Morning. The integrators who build lines for car-part and white-goods factories keep asking us for a floor-standing six-axis robot arm, and we have nothing to sell them. It has to carry 150 kg, gripper included, rated at the tool face, and reach at least 2.5 m from its turning axis to that face. They want 90°/s on the three main axes and 140°/s on the wrist axes, the tool bending at least 100° either way, and no dead sector anywhere round the base. It should come back to a taught point within 0.3 mm, hold its pose when the power fails, and find its zero again after a motor change without reteaching.

It bolts to a plain concrete floor, and whatever is fixed there must fit a 1.7 m square. Riggers want the robot itself under 1,250 kg, not counting anything it stands on. It runs from our existing cabinet: 400 V three-phase, six servo outputs for 21.6 kW of motors in total, and 24 V for brakes and electronics. The tool face follows ISO 9409-1 with the 125 mm circle: M10 threads, 80 mm pilot, 10 mm locating hole. Tools need an 8 mm air hose and a five-pin CAN bus on the arm, and many customers add their own process hose, up to 30 mm thick, which mustn't flap about or kink. Expect dust and coolant spray.

Plan on 1,000 a year. I'd like the arm to cost us no more than €25,000 to build, motors included and cabinet excluded. How you make it and who supplies the parts is up to you.

## Design

**1. What 150 kg at full reach asks for**

A gantry covering 2.5 m all round would span over 5 m, and the floor bay is 1.7 m. So this is a jointed arm on a turning column. A2 sits 410 mm out and 865 mm up, the link arm is 1,000 mm, the forearm 1,200 mm and the hand 210 mm. Stretched out, that is 410 + 1,000 + √(1,200² + 45²) + 210 = 2,821 mm.

The payload alone puts 150 × 9.81 × 2.41 = 3.5 kNm on A2. With the arm's own weight I estimate 7.5 kNm. The moving 605 kg (estimated, payload included) adds 605 × 9.81 × 0.41 = 2.4 kNm at A1, about 10 kNm in all.

**2. Holding up A2 without a giant motor**

Unaided, A2 needs 7,500 / (208 × 0.85) = 42 Nm from its motor all the time. At 90°/s that is about 14 kW of the cabinet's 21.6. A dead weight on a 0.5 m tail would be 7,500 / (9.81 × 0.5) = 1,530 kg, more than the whole robot may weigh.

I use a hydropneumatic cylinder that pulls on a 200 mm lever of the link arm.
- Upright, its line of pull passes about 1 mm from the A2 axis, so it adds almost no torque. With the link arm level, its lever is 192 mm.
- Bore 63.5 and rod 30 give 24.6 cm². With the link arm upright, oil is filled to 63 bar over nitrogen at 57. A fast full stroke raises this to about 135 bar, which pulls 33 kN.
- When the gas has settled with the link arm level, about 109 bar remains: 26.8 kN × 0.192 m = 5.1 kNm. The motor holds the other 2.4 kNm. It holds most, about 3.0 kNm, with the forearm level and the link arm anywhere from 40° back to 45° forward: upright, A2 bears the same load as A3, and the cylinder takes nothing off it.
- More pressure would help the level link arm but harm it 40° back, where the cylinder pulls it forward. Filled to 70 bar, it would pull there with 3.2 kNm and leave A2 about 3.3 kNm to hold, 4% over its rating.
- The tube's hoop stress at 135 bar is 13.5 × 31.75 / 6.35 = 68 MPa, in S355.

**3. Two motors and two main reducer sizes for six axes**

The cost aim settles this: one 18 Nm motor for A1 to A3 and one 8 Nm motor for A4 to A6. Planetary gears with 3 arc-minutes of play would let the tool move 2.41 m × 0.00087 = 2.1 mm from A2 alone. I buy cycloidal reducers, whose main bearings also carry the links. A3 takes the A1/A2 type at three quarters of its size.

| Axis | Needs | Rated / peak |
|---|---|---|
| A1 | acceleration only; about 2,500 kg m² estimated, so 0.5 s to full speed | 3,180 / 9,550 Nm |
| A2 | up to about 3.0 kNm held, with the cylinder (estimated) | 3,180 / 9,550 Nm |
| A3 | 150 × 9.81 × 1.41 = 2,075 Nm, plus about 920 Nm for the wrist | 3,180 / 9,250 Nm |
| A4, A5 | 150 × 9.81 × 0.21 = 309 Nm | 810 / 2,430 Nm |
| A6 | nothing with a centred load | 600 / 1,500 Nm |

Every motor has a spring-applied brake, which holds the pose without power.

**4. Wrist motors behind the elbow**

Three 14 kg motors at the wrist would add 42 × 9.81 × 1.1 = 450 Nm to A3 and take it past its rating. Behind the elbow, with an iron counterweight, they help to balance the forearm instead.

- Three concentric shafts run forward: a 34 mm tube for A4, a 25 mm tube for A5 and a 15 mm rod for A6.
- The A3 pinion must cross them, so A3 lies 45 mm lower. That leaves 45 − 17 − 15 = 13 mm between pinion and tube.
- A 15 mm rod free over its 1,230 mm would whirl near 1,200 rpm, and its motor runs at almost 3,600. Oil-filled bushes in the A5 tube cut the longest span to about 660 mm, which raises this to roughly 4,200 rpm.
- In the wrist, spiral mitre gears and toothed belts bring A5 and A6 to the bending axis. Three of the robot's four belts are the same 536 mm type.

**5. Light links that bolts would crush**

Base and column are ductile iron, since their weight doesn't load A2. Link arm, forearm and wrist housings are A356; iron in the same shapes would weigh 2.6 times as much. The link arm is a closed box with walls of about 15 mm. At its narrowest, about 230 mm wide, A3's peak torque bends it with 9,250 Nm / 720 cm³ = 13 MPa.

To save cost the alloy stays as cast, with a yield of about 90 MPa.
- An M16 output screw pulls with about 134 kN. Its head alone would press 134,000 / 212 = 630 MPa into the alloy. A 12.7 mm steel plate under each four screws brings this to 76 MPa.
- Friction then holds 12 × 134 kN × 0.15 × 0.126 m = 30 kNm against the 9.55 kNm peak. Three spring dowels stand behind it.
- The cylinder's pin sits 110 mm deep in a 70 mm seat, which sees about 27 MPa at its mouth from the pull.

**6. More than a full turn, with a stop and cables**

A fixed stop costs part of the circle. Here a finger on the column tips a lever on the base 14° to either side before a buffer meets an ear, so A1 gets ±185°. The cables roll in a U at 275 mm radius inside the drum. Half the travel is π × 275 × 370/360 = 888 mm, and the loop has 1,618 mm between its clamps. A hollow-shaft A1 reducer would carry cables too, but would no longer share its type with A2.

**7. Finding zero, and feeding the tool**

Each axis has a sprung pin that a screw-on probe presses onto the next link until it drops into a conical notch. A changed motor can then be set to the old zero. Air and bus end at sockets above the elbow. The process hose runs through a rounded PA6 liner with a 34 mm bore, in a collar that opens with a latch.

**8. Making 1,000 a year**

- *Large housings:* sand cast round cores. Patterns cost far less than permanent moulds with the same cores. The shapes get 1° draft on most walls and 3 mm of stock on machined faces.
- *Long drive shafts:* cut from tube and bar, induction hardened and ground. Ground cones lead seals and bushes on.
- *Pinions:* hobbed and case-hardened 16MnCr5.
- *Plates, brackets, lids:* flame-, plasma- or laser-cut. The drum is two rolled halves, so it comes off without lifting the column.
- *Caps and hose liner:* injection moulded.
- *Bought:* motors, reducers, mitre gears, bearings, belts, seals, buffers, accumulators, sockets.

**9. Assembly and service**

1. Anchor the 38.1 mm floor plate. Join column, A1 reducer and base, and bolt them down with eight M24.
2. Fit the boxes, the A1 motor, the A2 reducer, the link arm and its motor, then the cylinder.
3. Build the wrist on a bench, slide its shafts into the forearm and fit 16 M10 screws, pulleys and motors.
4. Hang the forearm on the link arm by the A3 reducer that it carries; add the A3 motor and the counterweight.
5. Lay the cables, close the drum, fit the hose guide, fill with oil and set the zeros.

For service, the A5 pulley's clamping ring lets go, so the wrist comes off as a unit. Two capped windows give access to the motor belts.

**10. Check against the brief**

- Payload 150 kg: not shown yet. By the static sums at the tool face, A2 and A3 have little to spare, about 3,000 of 3,180 Nm, and that rests on estimated weights. The forearm has to be weighed and the sums redone; past 3,180 Nm, counterweight and filling pressure must be matched anew. A load centred 150 mm further out adds 220 Nm and uses that up. With the link arm far back and the forearm level, filling to 63 bar instead of 70 takes 0.3 off the 3.3 kNm, which leaves A2 with 3.0 kNm. With the link arm 45° forward its motor holds 3.0 + (7.5 − 3.0) × sin 45° − 18.1 kN × 0.175 m = 3.0 kNm, and with it level 7.5 − 5.1 = 2.4 kNm; both poses at 3.0 kNm are to be measured, with the gas cold and warm.
- Reach: met, 2.82 m against 2.5 m.
- Speed: to be tested. The drives are laid out for 100°/s on the main axes and at least 156°/s on the wrist. A main motor gives 4.8 kW, so 18 Nm lasts only to about 2,550 rpm; full speed under full load is for short moves.
- Tool bend: met, ±120° against ±100°. No dead sector: met, 370° with the present buffers; the stroke of the new dampers must take no more than 10° of that.
- Return within 0.3 mm: to be tested. There are no encoders on the outputs.
- Holding without power, and zeroing: provided, to be tested. The brakes of A2 and A3 must be ordered for at least 3,000 / 208 = 14.4 Nm.
- Floor space: met, 1,460 × 1,425 mm over the plate's tabs, inside the 1,700 mm square. If an emergency stop doubles the 10 kNm, two anchors share 20 / 1.17 = 17 kN; the concrete is to be checked on site.
- Mass: not shown yet. The estimate is about 1,130 of 1,250 kg, which leaves 120 kg for the new dampers and thicker stops; with these designed, it must be summed again and the first robot weighed. The floor plate adds 485 kg.
- Cabinet: met, 3 × 4.8 + 3 × 2.4 = 21.6 kW at 400 V.
- Tool face, air and bus: met, with M10 threads and a 10 mm locating hole on the 125 mm circle, an 80 mm pilot, an 8 mm air union and a five-pin CAN socket. 30 mm hose: it fits the 34 mm bore; whether it flaps or kinks is to be tested.
- Dust and spray: to be tested. Both boxes have gaskets and the oil rooms have seals, but the drum round the base is only a cover.
- €25,000: not costed; quotes for the castings and bought parts have to settle it before release. Shared motors, belts and reducer types, sand casting and untreated alloy serve it.

Weak spots: safe end stops are missed, as the buffers catch an overrun at reduced speed, not a loaded axis at full speed. A1 alone then brings ½ × 2,500 × 1.75² = 3.8 kJ, so before release dampers sized for full load and speed must replace them, leave A1 its full turn and pass a crash test with 150 kg at full speed. The A2 stop lug sees an estimated 80 MPa at peak torque, close to yield. A hard A3 crash may yield the root fillets of its stops, so these fillets and the section behind them must be enlarged, and they are inspected after any crash. Each damper's stroke and force have still to be worked out. The stop lugs and A1's finger, lever and ears must be thickened to suit that force, which adds some weight. The model doesn't have these changes yet: it still has the present buffers and the thinner stop parts. Heavy spots in the column, forearm and wrist castings may hold small voids, so the first ones are X-rayed.

design.py (build123d, millimetres) builds the pieces and their assembly, and ends with product, the parts list, where each made piece names the folder of its shop programs. Its other words: bodies: what moves as one, the first standing still; joins: how the copies of a body hold; joints: a tree, each at 0 in the pose drawn; stops: copies that meet at the end of a range; loops: pins that close a linkage; couples: gears, screws, belts and cables; followers: pushed along until they touch; order: each copy with the way it comes from, and how far; show: about six seconds of the product at work; stands: false if it is held, hung or bolted down; mounted: what a wall, door or bench holds; pushed: stays until it is moved on; yearly: how many are made in a year; spec: the ratings, loads, sizes and flows of such a product; drives: what moves each axis; tools: tool points with their payload; harnesses: wires and cables with their ends, holds and runs, cut to length; tolerances: datums, sizes and fits that matter, by piece. Part 1 of 6:

FILE: design.py
"""Six-axis industrial robot, 150 kg class, with a 200 mm arm extension, on a steel floor plate."""
import functools
import math
from types import SimpleNamespace as Sizes

from build123d import *


# ---------------------------------------------------------------- axes and pose
A2_OUT, A2_UP, LINK, ELBOW_OFFSET, ARM, HAND = 410, 865, 1000, 45, 1200, 210
HEADING, LINK_LEAN, ARM_DIP, WRIST_TURN, HAND_DIP = -111, 2, -0.5, -5, 6
STOCK, DRAFT, LEAD, PLAY, SLIDING, TIGHT, SEAT = 3, 1, 0.8, 0.05, 0.02, 0.03, 0.006  # SEAT: on the radius of k5 and N7 bearing seats
PILOT = 0.015  # pilot bores are H7 and their spigots h6: each is drawn so far off its nominal size. Light-alloy housings are warmed to 60 C to take their reducers.
EASY = 0.12  # comes off the spigots that centre no gears
PITCH = {3: 0.5, 4: 0.7, 5: 0.8, 6: 1, 8: 1.25, 10: 1.5, 12: 1.75, 16: 2, 20: 2.5, 24: 3}
SOCKET_HEAD = {3: (5.5, 2.5), 4: (7, 3), 5: (8.5, 4), 6: (10, 5), 8: (13, 6), 10: (16, 8), 12: (18, 10), 16: (24, 14)}
CLEAR = {3: 3.4, 4: 4.5, 5: 5.5, 6: 6.6, 8: 9, 10: 11, 12: 13.5, 16: 17.5, 20: 22, 24: 26}
WASHERS = {6: (6.4, 12, 1.6), 8: (8.4, 16, 1.6), 10: (10.5, 20, 2), 12: (13, 24, 2.5), 16: (17, 30, 3), 20: (21, 37, 3), 24: (25, 44, 4)}
X, Y, Z = Vector(1, 0, 0), Vector(0, 1, 0), Vector(0, 0, 1)
MIDDLE = ((0, 0),)


def polar(r, angle, x=0, y=0):
    return x + r * math.cos(math.radians(angle)), y + r * math.sin(math.radians(angle))


def ring(count, circle, start=0):
    return tuple(polar(circle / 2, start + 360 * k / count) for k in range(count))


def grid(width, height, x=0, y=0):
    return tuple((x + i * width / 2, y + j * height / 2) for i, j in ((1, 1), (-1, 1), (-1, -1), (1, -1)))


def facing(way, x=0, y=0, z=0, across=None):
    """A work plane through x, y, z that looks along way."""
    return Plane((x, y, z), x_dir=across or (Y if abs(way.X) > 0.9 else X), z_dir=way)


def side(y=0):
    """The plane at y in which sketches are drawn as (x, z); it looks along -y."""
    return facing(-Y, y=y)


# ---------------------------------------------------------------- floor plate and base
PLATE_W, PLATE_L, PLATE_T, ANCHORS = 1280, 1245, 38.1, grid(1185, 1170)  # 35 short of square, for the cutting table
SPARE_HOLES, SHIM, SHIM_T, SHIM_AT = tuple(p for a in (37, 45, 53) for p in ring(4, 936, a)), (110, 120, 3), 12.7, (-585, 437)
TAB_W, TAB_L, TAB_T, TAB_HOLE, PLATE_EDGE = 140, 90, 19.05, 30, 0.5
FOOT_R, FOOT_IN, FOOT_T, PAD_HALF, BOLT_SEAT = 422, 380, 22, 145, 44
DECK_R, DECK_UP, DECK_T, RIM_UP, NECK_R, BASE_UP, BASE_WALL = 359, 120, 16, 144, 166, 395, 16
FOOT_BOLTS = tuple(p for a, b in grid(216, 774) for p in ((a, b), (b, a)))
JACK_HOLES, FOOT_DOWELS = ring(4, 802, 45), ((392, 0), (-392, 0))
FOOT_PIN, FLANGE_PIN = Sizes(d=20, length=50, deep=30), 8  # the foot has a round pin and a diamond pin, the tool flange a pilot and a diamond pin
DIAMOND_PINS = {20: Sizes(high=25, land=3, shank=12, deep=18, grams=56), 8: Sizes(high=10, land=2, shank=5, deep=7, grams=4)}  # by the head's diameter
DRUM_R, DRUM_T, DRUM_FOOT, DRUM_H, DRUM_GAP = 356, 1.9, 122, 378, 0.2
DRUM_SCREW_UP, DRUM_SCREWS, DRUM_NOTCH = 133, ((190, 270, 350), (10, 62, 118, 170)), (22, 180)
INLET_Y, INLET_UP = 358, 218  # connector box at the rear
LOOP_R, LOOP_FIXED, LOOP_MOVING = 275, 175, -75  # A1 cable loop inside the drum

# ---------------------------------------------------------------- drives (catalogue units
PINS, PINION_TEETH, CRANK_TEETH = 64, 17, 55
MAIN_RATIO = 1 + PINS * CRANK_TEETH / PINION_TEETH
LARGE, MEDIUM = 1, 0.75  # the A3 reducer is the A1 and A2 reducer at three quarters of its size
RV = Sizes(flange=396, spigot=340, pilot=18, carrier=300, back=56, thick=36, body=68, face=80, case_circle=368, carrier_circle=252,
           pin_circle=292, pin=8, throw=1.6, crank_r=72, module=2, gear_from=64, gear_to=76)
RV_SCREWS = {LARGE: Sizes(case=(12, 55), carrier=(16, 55), plated=65), MEDIUM: Sizes(case=(10, 55), carrier=(12, 45), plated=55)}
MAIN_MOTOR, WRIST_MOTOR = "main", "wrist"
MOTORS = {MAIN_MOTOR: Sizes(square=184, circle=215, screw=12, hole=14.5, pilot=180, shaft=32, out=58, key=10, flange=16, body=154, length=212),
          WRIST_MOTOR: Sizes(square=142, circle=165, screw=10, hole=12, pilot=130, shaft=24, out=50, key=8, flange=14, body=228, length=280)}
MOTOR_TORQUE, REDUCER_TORQUE = {MAIN_MOTOR: 18, WRIST_MOTOR: 8}, {"A1": 7000, "A2": 7000, "A3": 3700, "A4": 1200, "A5": 1200, "A6": 600}
CYCLO = {4: Sizes(flange=226, spigot=184, carrier=160, back=46, thick=12, face=22, holes=tuple(polar(103, 15 * k) for k in range(24) if k not in (1, 6, 13, 18)),
                  out=ring(12, 134, 15), ratio=119, rows=(-36, -9), notch=polar(106, 90)),
         5: Sizes(flange=218, spigot=182, carrier=160, back=38, thick=12, face=22,
                  holes=tuple(polar(100, s * a) for a in (30, 60, 90, 105, 135, 165) for s in (1, -1)), out=ring(16, 138), ratio=119, rows=(-9,), notch=polar(102, 97.5)),
         6: Sizes(flange=194, spigot=160, carrier=136, back=36, thick=14, face=20, holes=ring(12, 177, 8.5), out=ring(10, 59), ratio=89, rows=(-9,))}
A1_SEAT, A2_SEAT, A3_SEAT, MOTOR_BACK, A3_MOTOR, A4_COVER = 470, -65, -84, 201, 123, 154
BELL_FROM, BELL_TO, BELL_D, BELL_SCREWS = 59, 75, 290, ring(6, 270, 30)
INPUT_SEAL, PINION_LOCK = 22, 14  # from the motor's flange: the set screw stands on the dry side of the seal
PLUG, PLUG_PITCH = 16, 1.5
A1_FILLER, A1_DRAIN, DRAIN_R = facing(-Y, 0, -76, 122), facing(X, NECK_R + 1, 0, BASE_UP - 21), 118
HUB_PLUGS = {LARGE: MIDDLE, MEDIUM: (polar(84, 120), polar(84, 240))}  # the oil level of A2; filler and drain of A3
HUB_GROUPS, HUB_TURN, HUB_WELL = (60, 180, 300), {LARGE: 60, MEDIUM: 0}, 232  # the A2 carrier stands turned, with a gap between its screws toward the counterbalance's pin
HUB_PLATE, HUB_DOWEL = Sizes(r=124, wide=46, half=32, seat=50, thick=12.7), Sizes(r=96, d=16, length=40, wall=3, slot=2)

# ---------------------------------------------------------------- end stops and zeroing
BUFFERS = {"Large buffer": Sizes(d=50, high=40, stud=10, long=15), "Wrist buffer": Sizes(d=30, high=20, stud=8, long=12)}
STOP_ANGLE, STOP_R, STOP_UP, STOP_LEAN, STOP_T = 120, 208, 170, 14, 31.75  # the A1 stop lever tips to either side, so that A1 passes a full turn
STOP_PIVOT, STOP_PIVOT_IN, STOP_PIVOT_OUT, STOP_SEAT, STOP_NECK, STOP_TOP, FINGER_UP, FINGER_HALF = 25, 15.5, 34.5, (28, 168), 15, 254, 396, 19
GAUGE, GAUGE_PIN, GAUGE_GAP, GAUGE_COLLAR, GAUGE_TOP = 12, 4, 1.5, 11, 16
CAST_GAP, GAUGE_SEAL, GAUGE_THREAD = 2, (GAUGE_PIN, 8, 2), 11  # the A2 and A3 pins pass over faces as cast, and the A6 pin ends in the oil
PROBE, PROBE_PITCH, PROBE_SEAT, NOTCH_D, NOTCH_DEEP = 18, 1, 6, 4, 1.2
SHORT_PIN, LONG_PIN = Sizes(length=30, reach=11.5), Sizes(length=50, reach=29.5)  # reach: from the cartridge's seat to the pin's tip
NOTCH_PIN, NOTCH_PIN_IN, NOTCH_PIN_OUT, NOTCH_POST_R, NOTCH_POST_UP = 8, 12, 21, 344, 294
A2_LAND, A3_LAND = 12, 23  # the notches of A2 and A3 stand on lands that are milled in the same holding

# ---------------------------------------------------------------- column and counterbalance
DISC_R, DISC_UNDER, DISC_TOP, HUB_R, HUB_TOP = 442, 508, 528, 205, 572
SHOULDER_R, SHOULDER_BACK, SHOULDER_WALL, RIB, CHEEK_Y = 278, -120, 14, 11, 100
RIB_ANGLES, RIM_BOSSES, BAY_WALL = (135, 90, 60, 30, 0, -30, -60, -92, -124, -158, 172), (58, -32), 166
PIVOT_X, PIVOT_UP, TOWER_R, TOWER_NEAR, BALANCER_FACE = -245, 810, 45, 118, -322
LEVER_X, LEVER_Z, BALANCER_Y, PIN_D, PIN_COLLAR = -200, -16, -362, 50, 8
PIN_SEATS = {"column": Sizes(d=PIN_D, deep=70, tight=0.06, collar=84, screws=ring(4, 72, 45)),
             "link arm": Sizes(d=70, deep=110, tight=0.04, collar=100, screws=ring(4, 86, 45))}  # the light alloy takes a wider, deeper and lighter fit
EYE_R, EYE_T, EYE_BEARING, EYE_STUD, EYE_SHANK, EYE_FOOT, BOTTOM_T = 46, 44, 38, 21, 56, 48, 4.76
TUBE_FROM, TUBE_TO, HEAD_TO, TUBE_D, TUBE_BORE, ROD_D, VESSEL_OFF = EYE_FOOT + BOTTOM_T, 348, 390, 76.2, 63.5, 30, 100
TUBE_FLANGE_T, TUBE_SCREWS, TUBE_DOWELS = 20, grid(100, 26), ring(2, 100)
GLAND_D, GLAND_FLANGE, GLAND_SEAT, GLAND_RING, GLAND_SCREWS, GALLERY, PORT_RING, BREATHER = 46, 76, 32, 10, ring(4, 59, 45), 23, 1.5, ((0, 28),)
RDC_X, RDC_Y, RDC_UP = -195, -150, 860

# ---------------------------------------------------------------- link arm
LINK_NEAR, LINK_FAR, LINK_PARTING, LINK_WALL, LINK_FOOT_R, LINK_HEAD_R = -140, -318, -160, 15, 190, 128
LINK_OUTLINE = ((0, 0, LINK_FOOT_R), (174, 885, -60), (0, LINK, LINK_HEAD_R), (-174, 885, -60))
LEVER_R, LEVER_BOSS, LEVER_BLEND = 58, 140, 10  # the counterbalance's lever is a lobe of the foot, as deep as the arm
LEVER_OUTLINE = ((LEVER_X, LEVER_Z, LEVER_R), (-70, -122, 44), (-110, 330, 44))
LEVER_POCKET = ((-194, 62, 20), (-182, 104, 14))
LINK_BOSSES, LINK_WINDOWS = grid(206, 165, 0, 525), ((0, 290), (0, 570))
A2_STOPS, A2_STOP_T, A2_LUG_HALF, A2_LUG_BACK, A2_BUFFER_R, A2_BUFFER_Y = (-28, 155), 32, 24.5, 55, 229, -95
A2_LUG_RING, A2_LUG_CORNER, A2_LUG_BLEND = (516, 408), 12, 20
A2_LUG_PAD, A2_LUG_WALL = (250, 190, 70), 35  # the wall swells inward behind the stop lug

# ---------------------------------------------------------------- arm (x along A4, origin over A3)
ARM_REAR, ARM_NOSE, ARM_R, ARM_WALL, EAR_FRONT = -200, 455, 114, 12, -170
ARM_ROWS = ((-175, -82, 120, 240, 4.5), (-60, -82, 120, 213, 4.3), (60, -82, 120, 185, 4), (180, -85, 120, 157, 3.5),
            (300, -102, 120, 131, 2.8), (420, -112, 112, 112, 2))  # x, far side, near side, half height, fullness
MOTOR_PITCH, MOTOR_SHIFT, LANTERN, BEARING_WALL, A4_BELT, A5_BELT = 172, 1, 80, -136, -165, -192  # the outer motors shift to tension their belts
PULLEY_RECESS = (74, 3)  # cored into the bearing wall, in front of the motor pulleys
A4_BEARING = Sizes(bore=50, outside=72, wide=12)  # ISO 15, series 19: its seat stays clear of the A3 reducer's oil room
NOSE_SCREWS, ARM_CAP, CAP_D, CAP_SEAT = ring(16, 206, 11.25), 366, 82, 70
NOSE_FLANGE_T, NOSE_PLATE_T, NOSE_WAIST = 18, 4.76, 186
HOOP_SWING, HOOP_Y, HOOP_Z, HOOP_T, HOOP_BOLTS = 30, 55, -12, 114, grid(66, 578)
GUIDE_PAD, GUIDE_Y, GUIDE_SCREWS = 160, 52, grid(84, 70)
A3_RANGE, A3_OVERRUN, A3_BUFFER_R, A3_BUFFER_Y = (-210, 58), 0.5, 193, -112
A3_LUG, A3_LUG_HALF, A3_LUG_RING, A3_LUG_ROOT, A3_LUG_END = 260.5, 23, (448, 328), -82, -138  # its buffers' tips stand A3_LUG_HALF degrees to either side of it
HOOD_T, HOOD_W, HOOD_FOOT, HOOD_LEG, HOOD_UP, HOOD_STUDS = 3.04, 112, 46, 44, 24, ring(2, 84)

# ---------------------------------------------------------------- wrist (origin at the wrist centre)
A4_SEAT, WRIST_REAR, WRIST_R, FORK, CHEEK_R, CHEEK_OUT, COVER_SEAT = -385, -363, 94, 102, 92, 142, 128
A5_CROSS, A6_CROSS, CARTRIDGE_SEAT, TUB_RIM, TUB_R = -271, -171, 120, 150, 83
A5_SEAT, A6_SEAT, BARREL_R, NOSE_R, SWING_FAR = 80, 158, 110, 97, -98
TUB_SCREWS = tuple((x, s * 70) for x in (0, -90, -182, A5_CROSS) for s in (1, -1)) + ((70, 0), (A5_CROSS - 70, 0))
CARTRIDGE_SCREWS, CARTRIDGE_BEARINGS, INNER_BELT, OUTER_BELT = tuple(polar(42, a) for a in (20, 90, 200, 270)), (43, 108), 129, 156
CARTRIDGE_D, CARTRIDGE_FLANGE, CARTRIDGE_SHIM, CARTRIDGE_RING = 70, 98, 0.46, 111  # the shim is chosen from 0.3 to 0.76
DRIVE_SEAT, DRIVE_BEARINGS, DRIVE_END = 76, (43, 74), 89  # the A5 drive shaft's cartridge, from the apex of its gear
BEVEL_TEETH, BEVEL_MODULE, BEVEL_SPIRAL, BEVEL_BACKLASH, BEVEL_FROM, BEVEL_TO, GEAR_SHIM = 20, 3, 35, 0.12, 26, {25: 43, 15: 47}, 1
GEAR_SHOULDER, GEAR_WASHER = BEVEL_TO[15] + GEAR_SHIM, (6.4, 17, 3)
WINDOW_FACE, WINDOW_D, WINDOW_CLIP, WINDOW_T = 96, 75, 90, 10
WINDOW_SEAL, RING_CONE, RING_LEAD = 72, 20, 1  # the cover's O-ring passes the circlip's groove untouched, and a cone (ISO 3601-2) leads it into its bore
CIRCLIPS = {32: Sizes(groove=33.7, edge=28, thick=1.2, wide=1.3), WINDOW_D: Sizes(groove=78, edge=66, thick=2.5, wide=2.65)}  # DIN 472
CONE, CONE_DEEP, BUSH_L, BUSHES = 15, 1.2, 20, {4: Sizes(d=28, deep=330), 5: Sizes(d=19, deep=220)}  # lead-ins of the drive shafts, and the seats in the two tubes
IDLER_W, IDLER_THROW = 22, 8  # toothed idlers run inside the wrist belts, on eccentric posts
IDLERS = {A5_CROSS: Sizes(screw=(-111, -14), turn=-14), A6_CROSS: Sizes(screw=(-74, 13), turn=0)}
PULLEY_TEETH, PULLEY_D, PULLEY_W, PULLEY_LIP, BELT_W = 24, 59.8, 25, 1.5, 20
GROOVE_DEEP, GROOVE_ROOT, GROOVE_FLARE, GROOVE_TIP = 3.5, 2.8, 11, 0.85  # HTD 8M, ISO 13050
LOCK_D, LOCK_L, LOCK_SEAT, LOCK_GAP, LOCK_RING_T, LOCK_SCREWS = 30, 6.3, 10, 1.5, 5, ring(4, 41, 45)  # the A5 pulley's locking element
FLATS, SPLINE_MODULE, SPLINE_TEETH = {15: 12, 25: 22, 34: 32}, 0.8, 16  # pulleys are pressed onto two flats, and the A5 and A6 reducers take a spline
GEAR_FLATS = FLATS[15] - PLAY  # the small mitre gears slip on by hand, and their end screws clamp them
PULLEY_LOCK, COUPLING_SCREWS, COUPLING_OFF = 16, (20, 63), 19  # where the screws stand along their hubs
A6_BEARING, SMALL_SEAL = A6_CROSS - GEAR_SHOULDER - 9, (15, 21, 3)
FLANGE_FROM, FLANGE_DOWEL, JOURNAL_R = 174, ((50, 0),), 12.5 + SEAT
FLANGE_SEAT, FLANGE_COVER_T = 24.5, 3  # the cover in the tool flange's pilot
INPUT_RING = Sizes(cord=2, at=-34, groove=37.2, wide=2.7, round_to=-22)  # keeps the oil out of the sliding fit of the A4 shaft in its reducer

# ---------------------------------------------------------------- boxes, clamps and hose guide
EARTH_SCREW, POWER_SCREWS = ((-40, 44),), grid(103, 32)  # the power socket has a housing of size 16 B
BOXES = {"inlet": Sizes(w=220, h=130, deep=160, feet=grid(176, 60) + EARTH_SCREW, posts=ring(2, 116, 90)),
         "resolver": Sizes(w=150, h=300, deep=33, feet=grid(84, 30, 0, -115), posts=grid(136, 92))}
GASKET_T, GASKET_SQUEEZED = 1.59, 1.3
ENTRY, ENTRY_T, ENTRY_SCREWS = (136, 52, 6), 14, grid(124, 40)  # the split frame whose rubber inserts seal the cables
ENTRY_HOLES = {"power": (-35, 0, 33), "data": (15, 0, 7), "bus in": (40, 8, 8.2), "air in": (40, -8, 8.2)}
LID_T, BOARD_W, BOARD_H, BOARD_T, BOARD_UP, BOARD_MID = 1.9, 120, 200, 1.6, 26.5, 25
BOARD_SCREWS, BOARD_PLUGS = grid(108, 188) + ((54, 0), (-54, 0)), tuple((x, y) for y in (78, 28, -22) for x in (-27, 27)) + ((0, -78),)
RESOLVER_PINS, DATA_PINS = ("EXC", "GND", "SIN_P", "SIN_N", "COS_P", "COS_N", "TEMP", "GND"), ("+24V", "GND", "TX_P", "TX_N", "RX_P", "RX_N")
BOARD_SOCKET, SOCKET_TOP, SOCKET_PINS, SOCKET_LEGS = 12, 19, ring(7, 5.8, 90) + MIDDLE, ring(2, 12)  # M12 x 1, A-coded, IEC 61076-2-101
CLAMPS = {"large": Sizes(bore=63.5, half=46.5, span=94, length=121, screw=100), "medium": Sizes(bore=54, half=33, span=66, length=86, screw=75),
          "small": Sizes(bore=33.7, half=29, span=52, length=71, screw=70), "narrow": Sizes(bore=18, half=16.5, span=26, length=42, screw=40),
          "cable": Sizes(bore=12, half=13.5, span=20, length=37, screw=35)}  # DIN 3015-1, groups 7, 6, 5, 2 and 1: 30 wide, for M6 screws
BRACKET_T, BRACKET_W, BRACKET_FOOT, BRACKET_LEG, BRACKET_CLAMP, BRACKET_HOLES = 7.94, 40, 85, 195, 135, ((45, 0), (70, 0))
STAND_T, STAND_W, STAND_FOOT, STAND_LEG, STAND_X, RAIL_D, RAIL_UP, RAIL_FROM, RAIL_TO = 9.53, 112, 240, 135, 465, 31.75, 240, -10, 440
RAIL_SCREWS, RAIL_PLATE_T, GUIDE_OUT, GUIDE_BACK, GUIDE_UP, GUIDE_TURN, GUIDE_D = grid(60, 66), 6.35, 190, 80, 115, 33, 100
GUIDE_HINGE, LATCH_OUT, LATCH_LUG, LATCH_SCREWS = 61, 60, 12, ((-5, -32), (5, -32))

# ================================================================ modelling helpers
FEATURES = []


def piece(build):
    """Builds a piece once, and keeps with it the list of its machined features."""
    @functools.cache
    @functools.wraps(build)
    def built(*size):
        first = len(FEATURES)
        part = build(*size)
        part.features, FEATURES[first:] = FEATURES[first:], []
        return part
    return built


def note(kind, plane=Plane.XY, **sizes):
    FEATURES.append(Sizes(kind=kind, plane=plane, **sizes))


def outline(*corners):
    """A polygon; a corner's third number rounds it (above zero) or chamfers it (below)."""
    with BuildSketch() as sketch:
        with BuildLine():
            Polyline([c[:2] for c in corners], close=True)
        make_face()
        for x, y, size in (c for c in corners if len(c) > 2):
            (fillet if size > 0 else chamfer)(sketch.vertices().sort_by_distance((x, y, 0))[0], abs(size))
    face = sketch.face()
    return face if face.normal_at().Z > 0 else -face


def wrapped(circles, grow=0):
    """The outline that a band takes anticlockwise round circles (x, y, r); a negative r is a hollow."""
    circles = [(x, y, r + grow) for x, y, r in circles]
    leaves = [math.degrees(math.atan2(b[1] - a[1], b[0] - a[0]) - math.acos((a[2] - b[2]) / math.dist(a[:2], b[:2])))
              for a, b in zip(circles, circles[1:] + circles[:1])]
    with BuildSketch() as sketch:
        with BuildLine():
            for k, (x, y, r) in enumerate(circles):
                sweep = (leaves[k] - leaves[k - 1]) % 360 - 360 * (r < 0)
                ThreePointArc([polar(r, leaves[k - 1] + sweep * part, x, y) for part in (0, 0.5, 1)])
                nx, ny, nr = circles[(k + 1) % len(circles)]
                Line(polar(r, leaves[k], x, y), polar(nr, leaves[k], nx, ny))
        make_face()
    return sketch.face()


def shape_of(size, at=MIDDLE):
    """Circles of a diameter, or rounded rectangles (width, height, radius)."""
    with BuildSketch() as sketch:
        with Locations(*at):
            RectangleRounded(*size) if isinstance(size, tuple) else Circle(size / 2)
    return sketch.sketch


def prism(plane, sketch, length, draft=0, edge=0):
    """A sketch drawn out of a plane, with draft and a rounded far edge."""
    with BuildPart() as solid:
        extrude((plane * sketch).faces(), length, dir=plane.z_dir, taper=draft)
        if edge:
            fillet(solid.edges().group_by(Axis(plane.origin, plane.z_dir))[-1], edge)
    return solid.part


def round_body(plane, *corners):
    """A section (r, z) revolved about the plane's normal."""
    with BuildPart() as solid:
        revolve(plane.location * (Plane.XZ * outline(*corners)), Axis(plane.origin, plane.z_dir))
    return solid.part


def boss(plane, size, height, at=MIDDLE, draft=0, edge=0, mode=Mode.ADD):
    add(prism(plane, shape_of(size, at), height, draft, edge), mode=mode)


def sleeve(outer, inner, z0, z1, mode=Mode.ADD):
    add(round_body(Plane.XY, (inner / 2, z0), (outer / 2, z0), (outer / 2, z1), (inner / 2, z1)), mode=mode)


def remove(solid):
    add(solid, mode=Mode.SUBTRACT)


def sunk(plane, at, *corners):
    tool = round_body(Plane.XY, *corners).solid()
    remove([plane.location * Pos(x, y) * tool for x, y in at])


def lathed(*corners):
    """The turned body of a piece: its section (r, z) about Z."""
    add(round_body(Plane.XY, *corners))
    note("lathed", section=outline(*corners))


def profiled(sketch, thickness):
    """The body of a piece that is cut from plate."""
    add(prism(Plane.XY, sketch, thickness))
    note("profiled", face=sketch.faces()[0], thickness=thickness)


def faced(plane, size, at=MIDDLE, cored=0, stock=STOCK + 1, kind="faced"):
    """Takes the stock off above a plane."""
    boss(plane, size, stock, at, mode=Mode.SUBTRACT)
    note(kind, plane, size=size, at=at, cored=cored, stock=stock)


def bored(plane, d, depth, at=MIDDLE, cored=0, lead=LEAD):
    """A seat with a flat floor and a lead-in."""
    sunk(plane, at, (0, 0), (0, -depth), (d / 2, -depth), *([(d / 2, -lead)] if lead else []), (d / 2 + lead, 0))
    note("bored", plane, d=d, depth=depth, at=at, cored=cored, lead=lead)


def drilled(plane, at, d, depth, through=True, point=0):
    sunk(plane, at, (0, 0), (0, -depth - point), (d / 2, -depth), (d / 2, 0))
    note("drilled", plane, d=d, depth=depth, at=at, through=through, point=point)


def reamed(plane, at, d, depth):
    """A blind H7 hole that ends in its drill's point."""
    sunk(plane, at, (0, 0), (0, -depth - 0.3 * (d - 0.5)), (d / 2 - 0.25, -depth), (d / 2, -depth), (d / 2, 0))
    note("reamed", plane, d=d, depth=depth, at=at)


def notched(plane, at=MIDDLE):
    """The open cone into which a gauge pin drops at the zero of its axis; its slope of 31 degrees lifts the pin out again."""
    sunk(plane, at, (0, 0), (0, -NOTCH_DEEP), (NOTCH_D / 2, 0))
    note("drilled", plane, d=1.5 * NOTCH_D, depth=-NOTCH_DEEP / 2, at=at, through=False, point=1.5 * NOTCH_DEEP)


def circlip_groove(plane, size):
    """DIN 472 groove, above a plane."""
    c = CIRCLIPS[size]
    boss(plane, c.groove, c.wide, mode=Mode.SUBTRACT)
    note("circlip groove", plane, d=c.groove, width=c.wide)


def ring_groove(r, z):
    """The corners of a groove for an O-ring of cord 3."""
    return (r, z - 2), (r - 2.4, z - 2), (r - 2.4, z + 2), (r, z + 2)


def ring_cone(plane, d):
    """The cone that leads an O-ring into a bore."""
    depth = RING_LEAD / math.tan(math.radians(RING_CONE))
    sunk(plane, MIDDLE, (0, 0), (0, -depth), (d / 2, -depth), (d / 2 + RING_LEAD, 0))
    note("ring cone", plane, d=d, depth=depth, wide=RING_LEAD)


def lead_in(d, foot, toward, deep=CONE_DEEP):
    """A ground cone that leads a seal's lip or a bush onto a shaft."""
    run = toward / math.tan(math.radians(CONE))
    remove(round_body(Plane.XY, (d / 2 - deep, foot), (d / 2 + 1, foot), (d / 2 + 1, foot + run * (deep + 1))))
    note("lead in", r=d / 2, foot=foot, run=run, deep=deep)


def tapped(plane, at, d, depth, pitch=None, through=False):
    """Threads at their major diameter; a blind one is drilled two pitches deeper."""
    pitch = pitch or PITCH[d]
    core, floor = round(d - pitch + 0.01, 1), depth + 2 * pitch * (not through)
    sunk(plane, at, (0, 0), (0, -floor), *([] if through else [(core / 2, -floor), (core / 2, -depth)]), (d / 2, -depth), (d / 2, 0))
    note("tapped", plane, d=d, depth=depth, at=at, pitch=pitch, core=core, floor=floor, through=through)


def screw_cut(d, pitch, start, end, male=True):
    note("thread", d=d, pitch=pitch, start=start, end=end, male=male)


def two_flats(d, end, shoulder, across=None):
    """Drive flats on a shaft of diameter d, from its end to a shoulder."""
    shoulder, across = shoulder + math.copysign(PLAY, shoulder - end), across or FLATS[d]
    with Locations([(0, way * (across / 2 + 5), (end + shoulder) / 2) for way in (1, -1)]):
        Box(d, 10, abs(end - shoulder), mode=Mode.SUBTRACT)
    note("flats", d=d, across=across, end=end, shoulder=shoulder)


def flatted_bore(d, z0, z1, play=-3 * SLIDING):
    """The broached hole that takes a shaft with two flats; as a rule it is a press fit, without backlash."""
    with BuildSketch() as hole:
        Circle((d + play) / 2)
        Rectangle(2 * d, FLATS[d] + play, mode=Mode.INTERSECT)
    remove(prism(Plane.XY.offset(z0), hole.sketch, z1 - z0))
    note("broached", d=d + play, across=FLATS[d] + play, z0=z0, z1=z1)


def splined(z0, z1):
    """An involute spline on a shaft's end."""
    remove(prism(Plane.XY.offset(z0), shape_of(20) - spur_outline(SPLINE_MODULE, SPLINE_TEETH, SLIDING), z1 - z0))
    note("hobbed", module=SPLINE_MODULE, teeth=SPLINE_TEETH, z0=z0, z1=z1, backlash=SLIDING)


def keyway(d, width, z0, z1):
    """DIN 6885 hub keyway, toward +X."""
    with Locations((0, 0, z0)):
        Box(d / 2 + 3.3, width, z1 - z0, align=(Align.MIN, Align.CENTER, Align.MIN), mode=Mode.SUBTRACT)
    note("keyway", width=width, to=d / 2 + 3.3, z0=z0, z1=z1)


def spur_outline(module, teeth, backlash=0.2):
    """Involute teeth of 20 degrees, the first on +X."""
    pitch_r, pressure = module * teeth / 2, math.radians(20)
    base, root, tip = pitch_r * math.cos(pressure), pitch_r - 1.25 * module, pitch_r + module
    low = max(base, root + 0.1)
    radii = [low + (tip - low) * part for part in (0, 0.1, 0.3, 0.6, 1)]
    rolls = [math.acos(base / r) for r in radii]
    halves = [math.degrees((math.pi * module / 2 - backlash) / (2 * pitch_r) + math.tan(pressure) - pressure - math.tan(a) + a) for a in rolls]
    with BuildSketch() as gear:
        with BuildLine():
            for k in range(teeth):
                mid, step = 360 * k / teeth, 360 / teeth
                for way in (-1, 1):
                    Line(polar(root, mid + way * halves[0]), polar(low, mid + way * halves[0]))
                    Spline([polar(r, mid + way * h) for r, h in zip(radii, halves)])
                ThreePointArc([polar(tip, mid + way * halves[-1]) for way in (-1, 0, 1)])
                ThreePointArc([polar(root, mid + a) for a in (halves[0], step / 2, step - halves[0])])
        make_face()
    return gear.sketch


def case_holes(k):
    return ring(16, RV.case_circle * k, 11.25)


def in_groups(r, angles, turn):
    return tuple(polar(r, group + a + turn) for group in HUB_GROUPS for a in angles)


def carrier_holes(k, turn=0):
    return in_groups(RV.carrier_circle * k / 2, (-30, -10, 10, 30), turn)


def carrier_dowels(k, turn=0):
    return in_groups(HUB_DOWEL.r * k, (0,), turn)


def motor_holes(size):
    return ring(4, MOTORS[size].circle, 45)


def reducer_seat(plane, k):
    """Face, pilot and screw ring for the case of a main reducer."""
    screw, length = RV_SCREWS[k].case
    faced(plane, RV.flange * k + 20, cored=RV.spigot * k - 2 * STOCK)
    bored(plane, RV.spigot * k - 1, RV.back * k + 2, cored=RV.spigot * k - 4 * STOCK, lead=0)
    bored(plane, RV.spigot * k + PILOT, (RV.pilot + 2) * k, cored=RV.spigot * k - 1)
    tapped(plane, case_holes(k), screw, length - RV.thick * k + 4)


def motor_seat(plane, size, cored, at=MIDDLE, shift=0):
    """Pilot and four threads for an IEC 60072 flange, FF215 or FF165."""
    m = MOTORS[size]
    bored(plane, m.pilot + (2 * shift or PILOT), 5, at, cored)
    tapped(plane, [(x + u, y + v) for x, y in at for u, v in motor_holes(size)], m.screw, 2 * m.screw)


def input_seal_seat(plane):
    """Seat of the DIN 3760 seal 50 x 72 x 8 under a main motor."""
    bored(plane.offset(-5), 72, INPUT_SEAL + 3, cored=60)


# ================================================================ floor plate and base
@piece
def make_floor_plate():
    with BuildPart() as plate:
        profiled(shape_of((PLATE_W, PLATE_L, 6)), PLATE_T)
        chamfer(plate.edges().group_by(Axis.Z)[-1], PLATE_EDGE)
        top = Plane.XY.offset(PLATE_T)
        drilled(top, ANCHORS, CLEAR[20], PLATE_T)
        tapped(top, FOOT_BOLTS, 24, PLATE_T, through=True)
        tapped(top, SPARE_HOLES, 16, PLATE_T, through=True)
        for d, at in zip((FOOT_PIN.d, DIAMOND_PINS[FOOT_PIN.d].shank), FOOT_DOWELS):
            bored(top, d, PLATE_T, (at,), lead=0)
    return plate.part


@piece
def make_floor_tab():
    with BuildPart() as tab:
        profiled(shape_of((TAB_W, TAB_L, 3)) - shape_of(TAB_HOLE), TAB_T)
    return tab.part


@piece
def make_floor_shim():
    with BuildPart() as shim:
        profiled(shape_of(SHIM), SHIM_T)
    return shim.part


STOP_FACE = facing(Vector(*polar(1, STOP_ANGLE)), *polar(STOP_R, STOP_ANGLE), STOP_UP, across=Vector(*polar(1, STOP_ANGLE + 90)))


def stop_buffer_seat(way):
    """On a flank of the stop lever, which stands upright when the lever leans that way."""
    x, y = polar(1, STOP_LEAN)
    return facing(Vector(way * x, y), way * STOP_SEAT[0], STOP_SEAT[1], STOP_T / 2, across=Z)


def stop_cradle():
    """A web on the base's neck, with an ear on each side for the lever's buffers."""
    half = polar(STOP_SEAT[0], -STOP_LEAN, *polar(STOP_SEAT[1], 90 - STOP_LEAN))[0] + BUFFERS["Large buffer"].high
    flank = [(36, DECK_UP - STOP_UP - 4), (36, 20, 40), (half + 30, 114, 8), (half + 30, 192, 6)]
    with BuildPart() as cradle:
        add(prism(STOP_FACE.offset(-46), outline(*flank, *[(-x, *rest) for x, *rest in flank[::-1]]), 92))
        boss(STOP_FACE, (400, 244, 4), 50, mode=Mode.SUBTRACT)
        boss(STOP_FACE.offset(-12), (2 * half, 300, 8), 60, ((0, 200),), mode=Mode.SUBTRACT)
    return cradle.part


@piece
def make_stop_lever():
    """The column's finger tips it over until a buffer meets an ear of the base."""
    (half, up), slope = STOP_SEAT, math.tan(math.radians(STOP_LEAN))
    flank = [(half + 8, -32, 30), (half + 8, up - 8 / slope), (STOP_NECK, up + (half - STOP_NECK) / slope, 40), (STOP_NECK, STOP_TOP, 5)]
    with BuildPart() as lever:
        profiled(outline(*flank, *[(-x, *rest) for x, *rest in flank[::-1]]), STOP_T)
        bored(Plane.XY.offset(STOP_T), STOP_PIVOT + TIGHT, STOP_T, lead=0)
        for way in (1, -1):
            tapped(stop_buffer_seat(way), MIDDLE, 10, 19)
    return lever.part


@piece
def make_notch_post():
    """Stands on the base and brings the A1 notch up under the column's plate."""
    top = DISC_TOP - LONG_PIN.reach - GAUGE_GAP - NOTCH_POST_UP
    with BuildPart() as post:
        sleeve(19.05, 0, 0, top)
        tapped(facing(-Z), MIDDLE, 10, 18)
        notched(Plane.XY.offset(top))
    return post.part


@functools.cache
def base_skin():
    with BuildPart() as base:
        add(round_body(Plane.XY, (0, 5), (FOOT_R, 5), (FOOT_R - 1, FOOT_T, 6), (DECK_R + 2, FOOT_T), (DECK_R, DECK_UP), (DRUM_R, DECK_UP), (DRUM_R - 0.4, RIM_UP),
                       (DRUM_R - 13, RIM_UP, 3), (DRUM_R - 14, DECK_UP, 6), (NECK_R + 6, DECK_UP, 30), (NECK_R, BASE_UP + STOCK), (0, BASE_UP + STOCK)))
        pad = outline((316, -STOCK), (414, -STOCK), (412, 58, 8), (388, 92, 20), (376, DECK_UP - 2, 6), (316, DECK_UP - 2))
        with PolarLocations(0, 4):
            add(prism(side(PAD_HALF), pad, 2 * PAD_HALF))
        boss(Plane.XY.offset(-STOCK), 86, BOLT_SEAT + 2 * STOCK, FOOT_BOLTS, 2, 5)
        with PolarLocations(0, 4):
            remove(prism(facing(-Z, z=DECK_UP), shape_of((90, 64, 30), ((404, 108), (404, -108))), DECK_UP - BOLT_SEAT - STOCK, DRAFT))
        boss(facing(Y, 0, INLET_Y - 24, INLET_UP - 18), (236, 184, 6), 24)  # carries the connector box
        boss(facing(Z, 0, INLET_Y - 12, NOTCH_POST_UP - 3), (24, 23, 4), 3 + STOCK)
        add(stop_cradle())
        add(Rot(0, 0, LOOP_FIXED) * prism(facing(Z, LOOP_R, 0, DECK_UP - 2), shape_of((116, 44, 8)), 10 + STOCK, 5))
    return base.part


@functools.cache
def base_rooms():
    """The hollow of the neck and the pads, and the four fork-lift windows."""
    under = DECK_UP - DECK_T
    with BuildPart() as rooms:
        add(round_body(Plane.XY, (0, -40), (NECK_R + 14, -40), (NECK_R + 14, under, 10), (NECK_R + 5 - BASE_WALL, under + 40, 40),
                       (NECK_R - BASE_WALL, BASE_UP - 38, 8), (0, BASE_UP - 38)))
        for across in (X, Y):
            boss(facing(Z, z=-40, across=across), (690, 2 * (PAD_HALF - BASE_WALL), 14), under + 40, edge=8)
            boss(facing(Z, z=-40, across=across), (746, 120, 24), under + 24, edge=20)
        corner = outline((PAD_HALF, PAD_HALF, 20), (470, PAD_HALF), (470, 470), (PAD_HALF, 470))
        window = prism(Plane.XY.offset(-40), corner, under + 40) & round_body(Plane.XY, (0, -40), (FOOT_IN, -40), (FOOT_IN, FOOT_T), (400, FOOT_T), (400, DECK_UP - 4),
                                                                                 (DRUM_R - 6, DECK_UP - 4), (DRUM_R - 24, under), (0, under))
        with PolarLocations(0, 4):
            add(window)
        boss(facing(Y, 0, INLET_Y - 32, INLET_UP), (142, 58, 8), 40)
    return rooms.part


def drum_screw_plane(angle, out=0):
    return facing(Vector(*polar(1, angle)), *polar(DRUM_R + out, angle), DRUM_SCREW_UP, across=Z)


@piece
def make_base():
    with BuildPart() as base:
        add(base_skin())
        remove(base_rooms())
        top, under, inlet = facing(Z, z=BASE_UP), facing(-Z), facing(Y, 0, INLET_Y, INLET_UP)
        drilled(facing(Z, z=FOOT_T), JACK_HOLES, 6.8, FOOT_T)
        faced(under, 896)
        bored(under, FOOT_PIN.d + PLAY, DIAMOND_PINS[FOOT_PIN.d].high + 0.5, FOOT_DOWELS)
        drilled(under, FOOT_BOLTS, CLEAR[24], BOLT_SEAT + STOCK)
        faced(top, 2 * NECK_R + 10)
        bored(top, RV.carrier + PILOT, 5)
        drilled(top.offset(-5), carrier_holes(LARGE), CLEAR[16], 34)
        drilled(top.offset(-5), ((DRAIN_R, 0),), 10, 21, through=False)
        tapped(A1_DRAIN, MIDDLE, PLUG, 14, PLUG_PITCH)
        drilled(A1_DRAIN, MIDDLE, 8, NECK_R - DRAIN_R)
        drilled(facing(-Z, z=BASE_UP - 39), carrier_holes(LARGE), 28, 4, through=False)
        drilled(facing(Z, z=BOLT_SEAT + 4), FOOT_BOLTS, 48, 4, through=False)
        clamp = facing(Z, *polar(LOOP_R, LOOP_FIXED), DECK_UP + 8, across=Vector(*polar(1, LOOP_FIXED)))
        faced(clamp, (124, 52, 10))
        tapped(clamp, clamp_holes("medium"), 6, 14)
        tapped(inlet, BOXES["inlet"].feet, 6, 13)
        post = facing(Z, 0, NOTCH_POST_R, NOTCH_POST_UP)
        drilled(post.offset(4), MIDDLE, 36, 4, through=False)
        tapped(post, MIDDLE, 10, 18)
        reamed(STOP_FACE, MIDDLE, STOP_PIVOT, STOP_PIVOT_IN)
        tapped(STOP_FACE.offset(-STOP_PIVOT_IN), MIDDLE, 20, 40, through=True)
        for angle in sum(DRUM_SCREWS, ()):
            tapped(drum_screw_plane(angle), MIDDLE, 6, 15, through=True)
    return base.part


@piece
def make_drum_half(rear):
    start = 0 if rear else 180
    with BuildPart() as drum:
        with BuildSketch(Plane.XZ.rotated((0, 0, start + DRUM_GAP))):
            with Locations((DRUM_R, DRUM_FOOT)):
                Rectangle(DRUM_T, DRUM_H, align=Align.MIN)
        revolve(axis=Axis.Z, revolution_arc=180 - 2 * DRUM_GAP)
        for angle in DRUM_SCREWS[rear]:
            drilled(drum_screw_plane(angle, 3), MIDDLE, CLEAR[6], 5)
        if rear:  # notch for the connector box
            half, height = DRUM_NOTCH
            remove(prism(Plane.XY.offset(DRUM_FOOT), outline((0, 0), polar(420, 90 - half), polar(420, 90 + half)), height))
    return drum.part


# ================================================================ rotating column
SHOULDER = facing(Y, A2_OUT, 0, A2_UP)
SHOULDER_OUTLINE = ((A2_OUT, A2_UP, SHOULDER_R), (176, 540, 26), (284, 540, 26))
RIBBED_OUTLINE = ((A2_OUT, A2_UP, SHOULDER_R), (-75, 712, 26), (88, 546, 26), (290, 546, 26))
HOSE_FOOT = facing(Z, 200, -396, DISC_TOP, across=Y)
LOOP_SEAT = facing(-Z, *polar(LOOP_R, LOOP_MOVING), DISC_UNDER - 8, across=Vector(*polar(1, LOOP_MOVING)))
SLOT_X, SLOT_W, SLOT_COVER = -95, 150, facing(Z, -95, -372, DISC_TOP)
SLOT_SCREWS, TOWER_CLIP, MOTOR_CLIP = ((-92, 0), (92, 0)), facing(X, RDC_X, 30, 745, across=Z), facing(X, RDC_X, -268, 690)
RIM_HOLES = tuple(polar(415, a) for a in (55, 80, 135, -135, -55))
A2_PLUGS, TOWER_SCREW = (polar(158, 75), polar(158, -107)), facing(Y, -258, TOWER_NEAR, 640)
A1_GAUGE, A2_ZERO = facing(Z, -NOTCH_POST_R, 0, DISC_TOP), polar(SHOULDER_R - SHOULDER_WALL / 2, 163)
A2_NOTCH = facing(-Y, A2_OUT + A2_ZERO[0], SHOULDER_BACK, A2_UP + A2_ZERO[1])


def shoulder_housing():
    with BuildPart() as housing:
        add(prism(side(175), wrapped(SHOULDER_OUTLINE), 175 - SHOULDER_BACK))
        add(prism(side(175), wrapped(RIBBED_OUTLINE) & outline((-200, 500), (260, 500), (260, 1200), (-200, 1200)), 175 - CHEEK_Y))
        remove(round_body(SHOULDER, (0, 128), (125, 128), (625, 168), (625, 190), (0, 190)))
        # ribbed face toward the motor
        with BuildSketch(mode=Mode.PRIVATE) as bays:
            add(wrapped(RIBBED_OUTLINE, -SHOULDER_WALL))
            with Locations((A2_OUT, A2_UP)):
                RectangleRounded(190, 190, 22, mode=Mode.SUBTRACT)
                for angle in RIB_ANGLES:
                    Rectangle(600, RIB, rotation=angle, align=(Align.MIN, Align.CENTER), mode=Mode.SUBTRACT)
        with BuildPart(mode=Mode.PRIVATE) as depth:
            add(round_body(SHOULDER, (0, 76), (90, 76), (205, 22), (600, 22), (600, 190), (0, 190)))
            split(bisect_by=Plane.YZ.offset(BAY_WALL), keep=Keep.TOP)
            boss(SHOULDER.offset(CHEEK_Y + 16), 1190, 70)
            add(prism(side(180), bays.sketch, 170), mode=Mode.INTERSECT)
        remove(depth.part)
        boss(SHOULDER.offset(100), (188, 188, 22), A2_SEAT + MOTOR_BACK + STOCK - 100)
        boss(SHOULDER.offset(20), 36, 50, [(x, -z) for x, z in A2_PLUGS], edge=3)
        boss(facing(Z, A2_OUT, 126, A2_UP + SHOULDER_R - 4), (44, 26, 5), 9, draft=15)
        for angle in RIM_BOSSES:  # cast bosses on the rim
            x, z = polar(SHOULDER_R - 6, angle, A2_OUT, A2_UP)
            add(round_body(facing(Y, x, 0, z), (0, -105), (18, -105, 14), (28, 58, 26), (0, 58)))
        # open back toward the link arm, with the reducer's seat and two stop lugs
        with BuildSketch(mode=Mode.PRIVATE) as back:
            add(wrapped(SHOULDER_OUTLINE, -SHOULDER_WALL))
            for angle in A2_STOPS:
                with Locations(polar(245, angle, A2_OUT, A2_UP)):
                    Rectangle(66, A2_STOP_T, rotation=angle, mode=Mode.SUBTRACT)
        remove(prism(side(6), back.sketch, 140))
        boss(SHOULDER.offset(A2_SEAT - STOCK), 2 * HUB_R, 80)
        boss(A2_NOTCH, A2_LAND, STOCK, draft=DRAFT)
    return housing.part


def stop_finger():
    """Hangs under the column's plate, with flanks that lean as the stop lever does."""
    root = FINGER_HALF + (DISC_UNDER + 2 - FINGER_UP) * math.tan(math.radians(STOP_LEAN))
    with BuildPart() as finger:
        add(prism(facing(X, HUB_R - 16), outline((-FINGER_HALF, FINGER_UP), (FINGER_HALF, FINGER_UP), (root, DISC_UNDER + 2), (-root, DISC_UNDER + 2)), 70))
        add(prism(side(60), outline((STOP_R + 3, FINGER_UP), (STOP_R + 34, FINGER_UP), (STOP_R + 37, DISC_UNDER + 2), (HUB_R - 16, DISC_UNDER + 2), (HUB_R - 16, A1_SEAT + 4),
                                    (STOP_R + 1, A1_SEAT + 4)), 120), mode=Mode.INTERSECT)
    return finger.part

@functools.cache
def column_skin():
    with BuildPart() as column:
        add(round_body(Plane.XY, (0, A1_SEAT - STOCK), (HUB_R - 1, A1_SEAT - STOCK), (HUB_R, DISC_UNDER, 8), (DISC_R, DISC_UNDER), (DISC_R - 1, DISC_TOP, 5),
                       (HUB_R - 6, DISC_TOP, 20), (HUB_R - 30, HUB_TOP, 16), (0, HUB_TOP)))
        plateau = shape_of(740) - shape_of(44, ((-NOTCH_POST_R - 12, 0),)) - shape_of((800, 140, 4), ((0, -375),))
        add(prism(Plane.XY.offset(DISC_TOP - 1), plateau, 3, 20))
        add(shoulder_housing())
        tower = outline((PIVOT_X - TOWER_R, 520), (PIVOT_X + TOWER_R, 520), (PIVOT_X + TOWER_R, PIVOT_UP + TOWER_R, 44), (PIVOT_X - TOWER_R, PIVOT_UP + TOWER_R, 44))
        add(prism(side(TOWER_NEAR), tower, TOWER_NEAR - BALANCER_FACE + STOCK))
        add(prism(side(CHEEK_Y + 15), outline((-210, 520), (120, 520), (-60, 720), (-130, 690, 60), (-210, 745)), 15))
        boss(facing(X, PIVOT_X + 40, RDC_Y, RDC_UP - 115), (134, 62, 10), RDC_X - PIVOT_X - 40)
        for clip in (TOWER_CLIP, MOTOR_CLIP):
            boss(clip.offset(-10), (58, 36, 8), 10)
        boss(LOOP_SEAT.offset(-12), (116, 44, 8), 12 + STOCK, draft=5)
        add(Rot(0, 0, STOP_ANGLE - 90) * stop_finger())
    return column.part


@functools.cache
def column_rooms():
    with BuildPart() as rooms:
        wall, low = RV.spigot / 2 - STOCK, A1_SEAT - 40
        add(round_body(Plane.XY, (0, low), (wall, low), (wall, A1_SEAT + 58), (BELL_D / 2 - STOCK, A1_SEAT + 58), (BELL_D / 2 - STOCK, A1_SEAT + BELL_TO - STOCK),
                       (126, A1_SEAT + BELL_TO - STOCK), (126, HUB_TOP + 4), (0, HUB_TOP + 4)))
        add(round_body(SHOULDER, (0, -100), (wall, -100), (wall, A2_SEAT + 58), (158, A2_SEAT + 58), (158, 8), (70, 56, 20), (70, 100, 12), (30, 100), (30, 150), (0, 150)))
        boss(facing(Z, PIVOT_X, -103, low), (62, 412, 12), PIVOT_UP - 42 - low, edge=20)
        boss(side(140), PIN_D - 2 * STOCK, 480, ((PIVOT_X, PIVOT_UP),))
        boss(facing(Z, SLOT_X, -355, DISC_UNDER - 2), (SLOT_W, 270, 40), 26)  # the harness slides in from the rim
        boss(facing(Z, *polar(DISC_R, 162), DISC_UNDER - 2), 64, 26)
    return rooms.part


@piece
def make_column():
    with BuildPart() as column:
        add(column_skin())
        remove(column_rooms())
        for plane, at, d in ((facing(Z, z=DISC_TOP), RIM_HOLES, 8), (HOSE_FOOT, BRACKET_HOLES, 8), (SLOT_COVER, SLOT_SCREWS, 6), (A1_GAUGE, MIDDLE, GAUGE)):
            tapped(plane, at, d, DISC_TOP - DISC_UNDER, through=True)
        under, motor = facing(-Z, z=A1_SEAT), SHOULDER.offset(A2_SEAT + MOTOR_BACK)
        reducer_seat(under, LARGE)
        bored(under.offset(-58), BELL_D + PILOT, BELL_TO - 58, cored=250)
        tapped(under.offset(-BELL_TO), BELL_SCREWS, 8, 16)
        faced(LOOP_SEAT, (124, 52, 10))
        tapped(LOOP_SEAT, clamp_holes("medium"), 6, 14)
        reducer_seat(facing(-Y, A2_OUT, A2_SEAT, A2_UP), LARGE)
        pivot = facing(-Y, PIVOT_X, BALANCER_FACE, PIVOT_UP)
        faced(pivot, 96, cored=PIN_D - 2 * STOCK)
        bored(pivot, PIN_D, PIN_SEATS["column"].deep + 2, cored=PIN_D - 2 * STOCK)
        tapped(pivot, PIN_SEATS["column"].screws, 6, 14)
        faced(motor, (196, 196, 24), cored=60)
        motor_seat(motor, MAIN_MOTOR, 60)
        input_seal_seat(motor)
        plugs = [(x, -z) for x, z in A2_PLUGS]
        drilled(SHOULDER.offset(70), plugs, 26, 3, through=False)
        tapped(SHOULDER.offset(67), plugs, PLUG, 16, PLUG_PITCH)
        drilled(SHOULDER.offset(50), plugs, 12, 58)
        bored(facing(Y, PIVOT_X, TOWER_NEAR, PIVOT_UP), PIN_D, 14, cored=PIN_D - 2 * STOCK)
        tapped(TOWER_SCREW, MIDDLE, 10, 16, through=True)
        faced(A2_NOTCH, 2 * A2_LAND)
        notched(A2_NOTCH)
        tapped(facing(X, RDC_X, RDC_Y, RDC_UP), BOXES["resolver"].feet, 6, 13)
        for clip, size in ((TOWER_CLIP, "narrow"), (MOTOR_CLIP, "cable")):
            tapped(clip, clamp_holes(size), 6, 14)
    return column.part


@functools.cache
def motor_bell_casting():
    """Carries the A1 motor; z runs from the A1 reducer's seat plane."""
    top = MOTOR_BACK + STOCK
    with BuildPart() as bell:
        add(round_body(Plane.XY, (62, BELL_FROM - STOCK), (BELL_D / 2 + STOCK, BELL_FROM - STOCK), (BELL_D / 2 + STOCK, BELL_TO + STOCK), (118, BELL_TO + STOCK),
                       (112, BELL_TO - 2), (76, BELL_TO - 2, 14), (76, top), (30, top), (30, top - 36), (62, top - 36, 10)))
        boss(Plane.XY.offset(top - 36), (190, 190, 26), 36)
        sleeve(60, 0, 0, top, Mode.SUBTRACT)
    return bell.part


@piece
def make_motor_bell():
    with BuildPart() as bell:
        add(motor_bell_casting())
        top, under = facing(Z, z=MOTOR_BACK), facing(-Z, z=BELL_FROM)
        faced(top, (196, 196, 24), cored=60)
        motor_seat(top, MAIN_MOTOR, 60)
        input_seal_seat(top)
        faced(under, BELL_D + 10, cored=120)
        sleeve(BELL_D + 10, BELL_D - PILOT, BELL_FROM, BELL_TO + STOCK, Mode.SUBTRACT)
        note("spigot", under, d=BELL_D - PILOT, depth=BELL_TO + STOCK - BELL_FROM)
        sleeve(BELL_D + 10, 224, BELL_TO, BELL_TO + 6, Mode.SUBTRACT)
        note("back faced", under, depth=BELL_TO - BELL_FROM, reach=224, through=0)
        drilled(under, BELL_SCREWS, 14, 9, through=False)
        drilled(under.offset(-9), BELL_SCREWS, CLEAR[8], 10)
        tapped(A1_FILLER, MIDDLE, PLUG, 15, PLUG_PITCH, through=True)
    return bell.part


def pinion_length(k):
    return (MOTOR_BACK if k == LARGE else A3_MOTOR - A3_SEAT) + RV.gear_to * k + 1


@piece
def make_pinion(k):
    """Sits on the motor's shaft; z runs from the motor's flange. Cones lead the seal's lip onto its hardened and ground land."""
    end, module, shank, neck = pinion_length(k), RV.module * k, 20 * k, 14 * k
    teeth_from, tip = end - 16 * k, module * (PINION_TEETH + 2) / 2
    with BuildPart() as pinion:
        lathed((16, 6, -0.5), (25, 6, -1), (25, 66), (23, 74), (shank, 74), (shank, teeth_from - 32), (neck, teeth_from - 20), (neck, teeth_from),
               (tip, teeth_from), (tip, end, -1), (0, end), (0, 62), (16, 62))
        remove(prism(Plane.XY.offset(teeth_from), shape_of(50) - spur_outline(module, PINION_TEETH), 20))
        note("hobbed", module=module, teeth=PINION_TEETH, z0=teeth_from, z1=end, backlash=0.2)
        keyway(32, 10, 6, 53)
        tapped(facing(-X, -25, 0, PINION_LOCK), MIDDLE, 8, 10, through=True)
    return pinion.part


# ================================================================ counterbalance (z from the rear pivot toward the link arm
@piece
def make_balancer_pin(body):
    out, seat = BALANCER_FACE - BALANCER_Y, PIN_SEATS[body]
    with BuildPart() as pin:
        r, step, end = (seat.d + seat.tight) / 2, out - EYE_BEARING / 2, out + EYE_BEARING / 2 - 0.2
        lathed((0, -seat.deep), (r, -seat.deep, -1), (r, 0), (seat.collar / 2, 0, -0.5), (seat.collar / 2, PIN_COLLAR, -0.5), (28, PIN_COLLAR), (24, PIN_COLLAR + 8), (24, step),
               (20 + SEAT, step), (20 + SEAT, end, -1), (0, end))
        tapped(Plane.XY.offset(end), MIDDLE, 12, 23)
        drilled(facing(-Z), seat.screws, CLEAR[6], PIN_COLLAR)
    return pin.part


@piece
def make_retaining_plate():
    with BuildPart() as plate:
        profiled(shape_of(48) - shape_of(CLEAR[12]), 6.35)
    return plate.part


def eye_bore():
    lip = (EYE_T - EYE_BEARING) / 2
    bored(Plane.XY.offset(EYE_T), 68 - TIGHT, EYE_T - lip)  # N7, for a bearing with C3 clearance
    bored(facing(-Z), 62, lip + 0.5, lead=0)
    drilled(facing(-X, -EYE_R, 0, EYE_T / 2), MIDDLE, 10, 1, through=False)
    tapped(facing(-X, 1 - EYE_R, 0, EYE_T / 2), MIDDLE, 6, 12, through=True)


@piece
def make_balancer_eye():
    """On the rod, which turns in the cylinder until the eye lies square to its pin."""
    with BuildPart() as eye:
        profiled(wrapped(((0, 0, EYE_R), (EYE_SHANK - 6, -16, 6), (EYE_SHANK - 6, 16, 6))), EYE_T)
        eye_bore()
        tapped(facing(X, EYE_SHANK, 0, EYE_T / 2), MIDDLE, 24, 26, 1.5, through=True)
    return eye.part


@piece
def make_cylinder_eye():
    """Dowelled and screwed to the tube's flange, so that the head always lies parallel to the link arm."""
    foot = facing(X, EYE_FOOT, 0, EYE_T / 2)
    with BuildPart() as eye:
        profiled(wrapped(((0, 0, EYE_R), (22, -56, 6), (EYE_FOOT - 3, -59, 3), (EYE_FOOT - 3, 59, 3), (22, 56, 6))), EYE_T)
        eye_bore()
        tapped(foot, TUBE_SCREWS, 10, 23)
        bored(foot, 8, 10, TUBE_DOWELS, lead=0.5)
    return eye.part


def tube_flange_outline(r, corner):
    a, b, c, d = ((*at, corner) for at in TUBE_SCREWS)
    return wrapped((a, (0, 0, r), b, c, (0, 0, r), d))


@piece
def make_cylinder_flange():
    """Welded to the tube in one jig with the head."""
    top = Plane.XY.offset(TUBE_FLANGE_T)
    with BuildPart() as flange:
        profiled(tube_flange_outline(45, 12), TUBE_FLANGE_T)
        bored(top, TUBE_D + 0.1, TUBE_FLANGE_T + 0.5)
        drilled(top, TUBE_SCREWS, CLEAR[10], TUBE_FLANGE_T)
        bored(facing(-Z), 8 + PLAY, 11, TUBE_DOWELS, lead=0.5)
    return flange.part


@piece
def make_cylinder_bottom():
    """Closes the dry side, which breathes through a filter."""
    with BuildPart() as bottom:
        profiled(tube_flange_outline(37, 12) - shape_of(CLEAR[10], TUBE_SCREWS) - shape_of(8.4, TUBE_DOWELS), BOTTOM_T)
        tapped(facing(-Z), BREATHER, 5, BOTTOM_T, through=True)
    return bottom.part


@piece
def make_cylinder_tube():
    with BuildPart() as tube:
        lathed((TUBE_BORE / 2 + 1, TUBE_FROM), (TUBE_D / 2, TUBE_FROM), (TUBE_D / 2, TUBE_TO + 3), (TUBE_BORE / 2, TUBE_TO + 3), (TUBE_BORE / 2, TUBE_FROM + 4))
    return tube.part


@piece
def make_cylinder_head():
    """Holds the gland, and leads the oil from the rod's side to both accumulators."""
    thick, half = HEAD_TO - TUBE_TO, VESSEL_OFF + 30
    with BuildPart() as head:
        profiled(wrapped(((0, -42, 2), (half - 8, -16, 8), (half - 8, 16, 8), (0, 42, 2), (8 - half, 16, 8), (8 - half, -16, 8))), thick)
        back, ports = facing(-Z), ((VESSEL_OFF, 0), (-VESSEL_OFF, 0))
        bored(back, TUBE_D + 0.1, 3, lead=0.5)
        front = Plane.XY.offset(thick)
        bored(front, GLAND_FLANGE + 1, thick - GLAND_SEAT, lead=0.5)
        bored(Plane.XY.offset(GLAND_SEAT), GLAND_D, GLAND_SEAT - 2)
        tapped(Plane.XY.offset(GLAND_SEAT), GLAND_SCREWS, 6, 14)
        drilled(back.offset(-3), ring(2, 56), 7, GALLERY - 2, through=False)
        tapped(back, ports, 18, 15, 1.5)
        drilled(back.offset(-18), ports, 8, GALLERY - 17, through=False)
        for way in (1, -1):
            end = facing(X * way, way * half, 0, GALLERY)
            tapped(end, MIDDLE, PLUG, 14, PLUG_PITCH)
            drilled(end.offset(-17), MIDDLE, 11, half - 44, through=False)
    return head.part
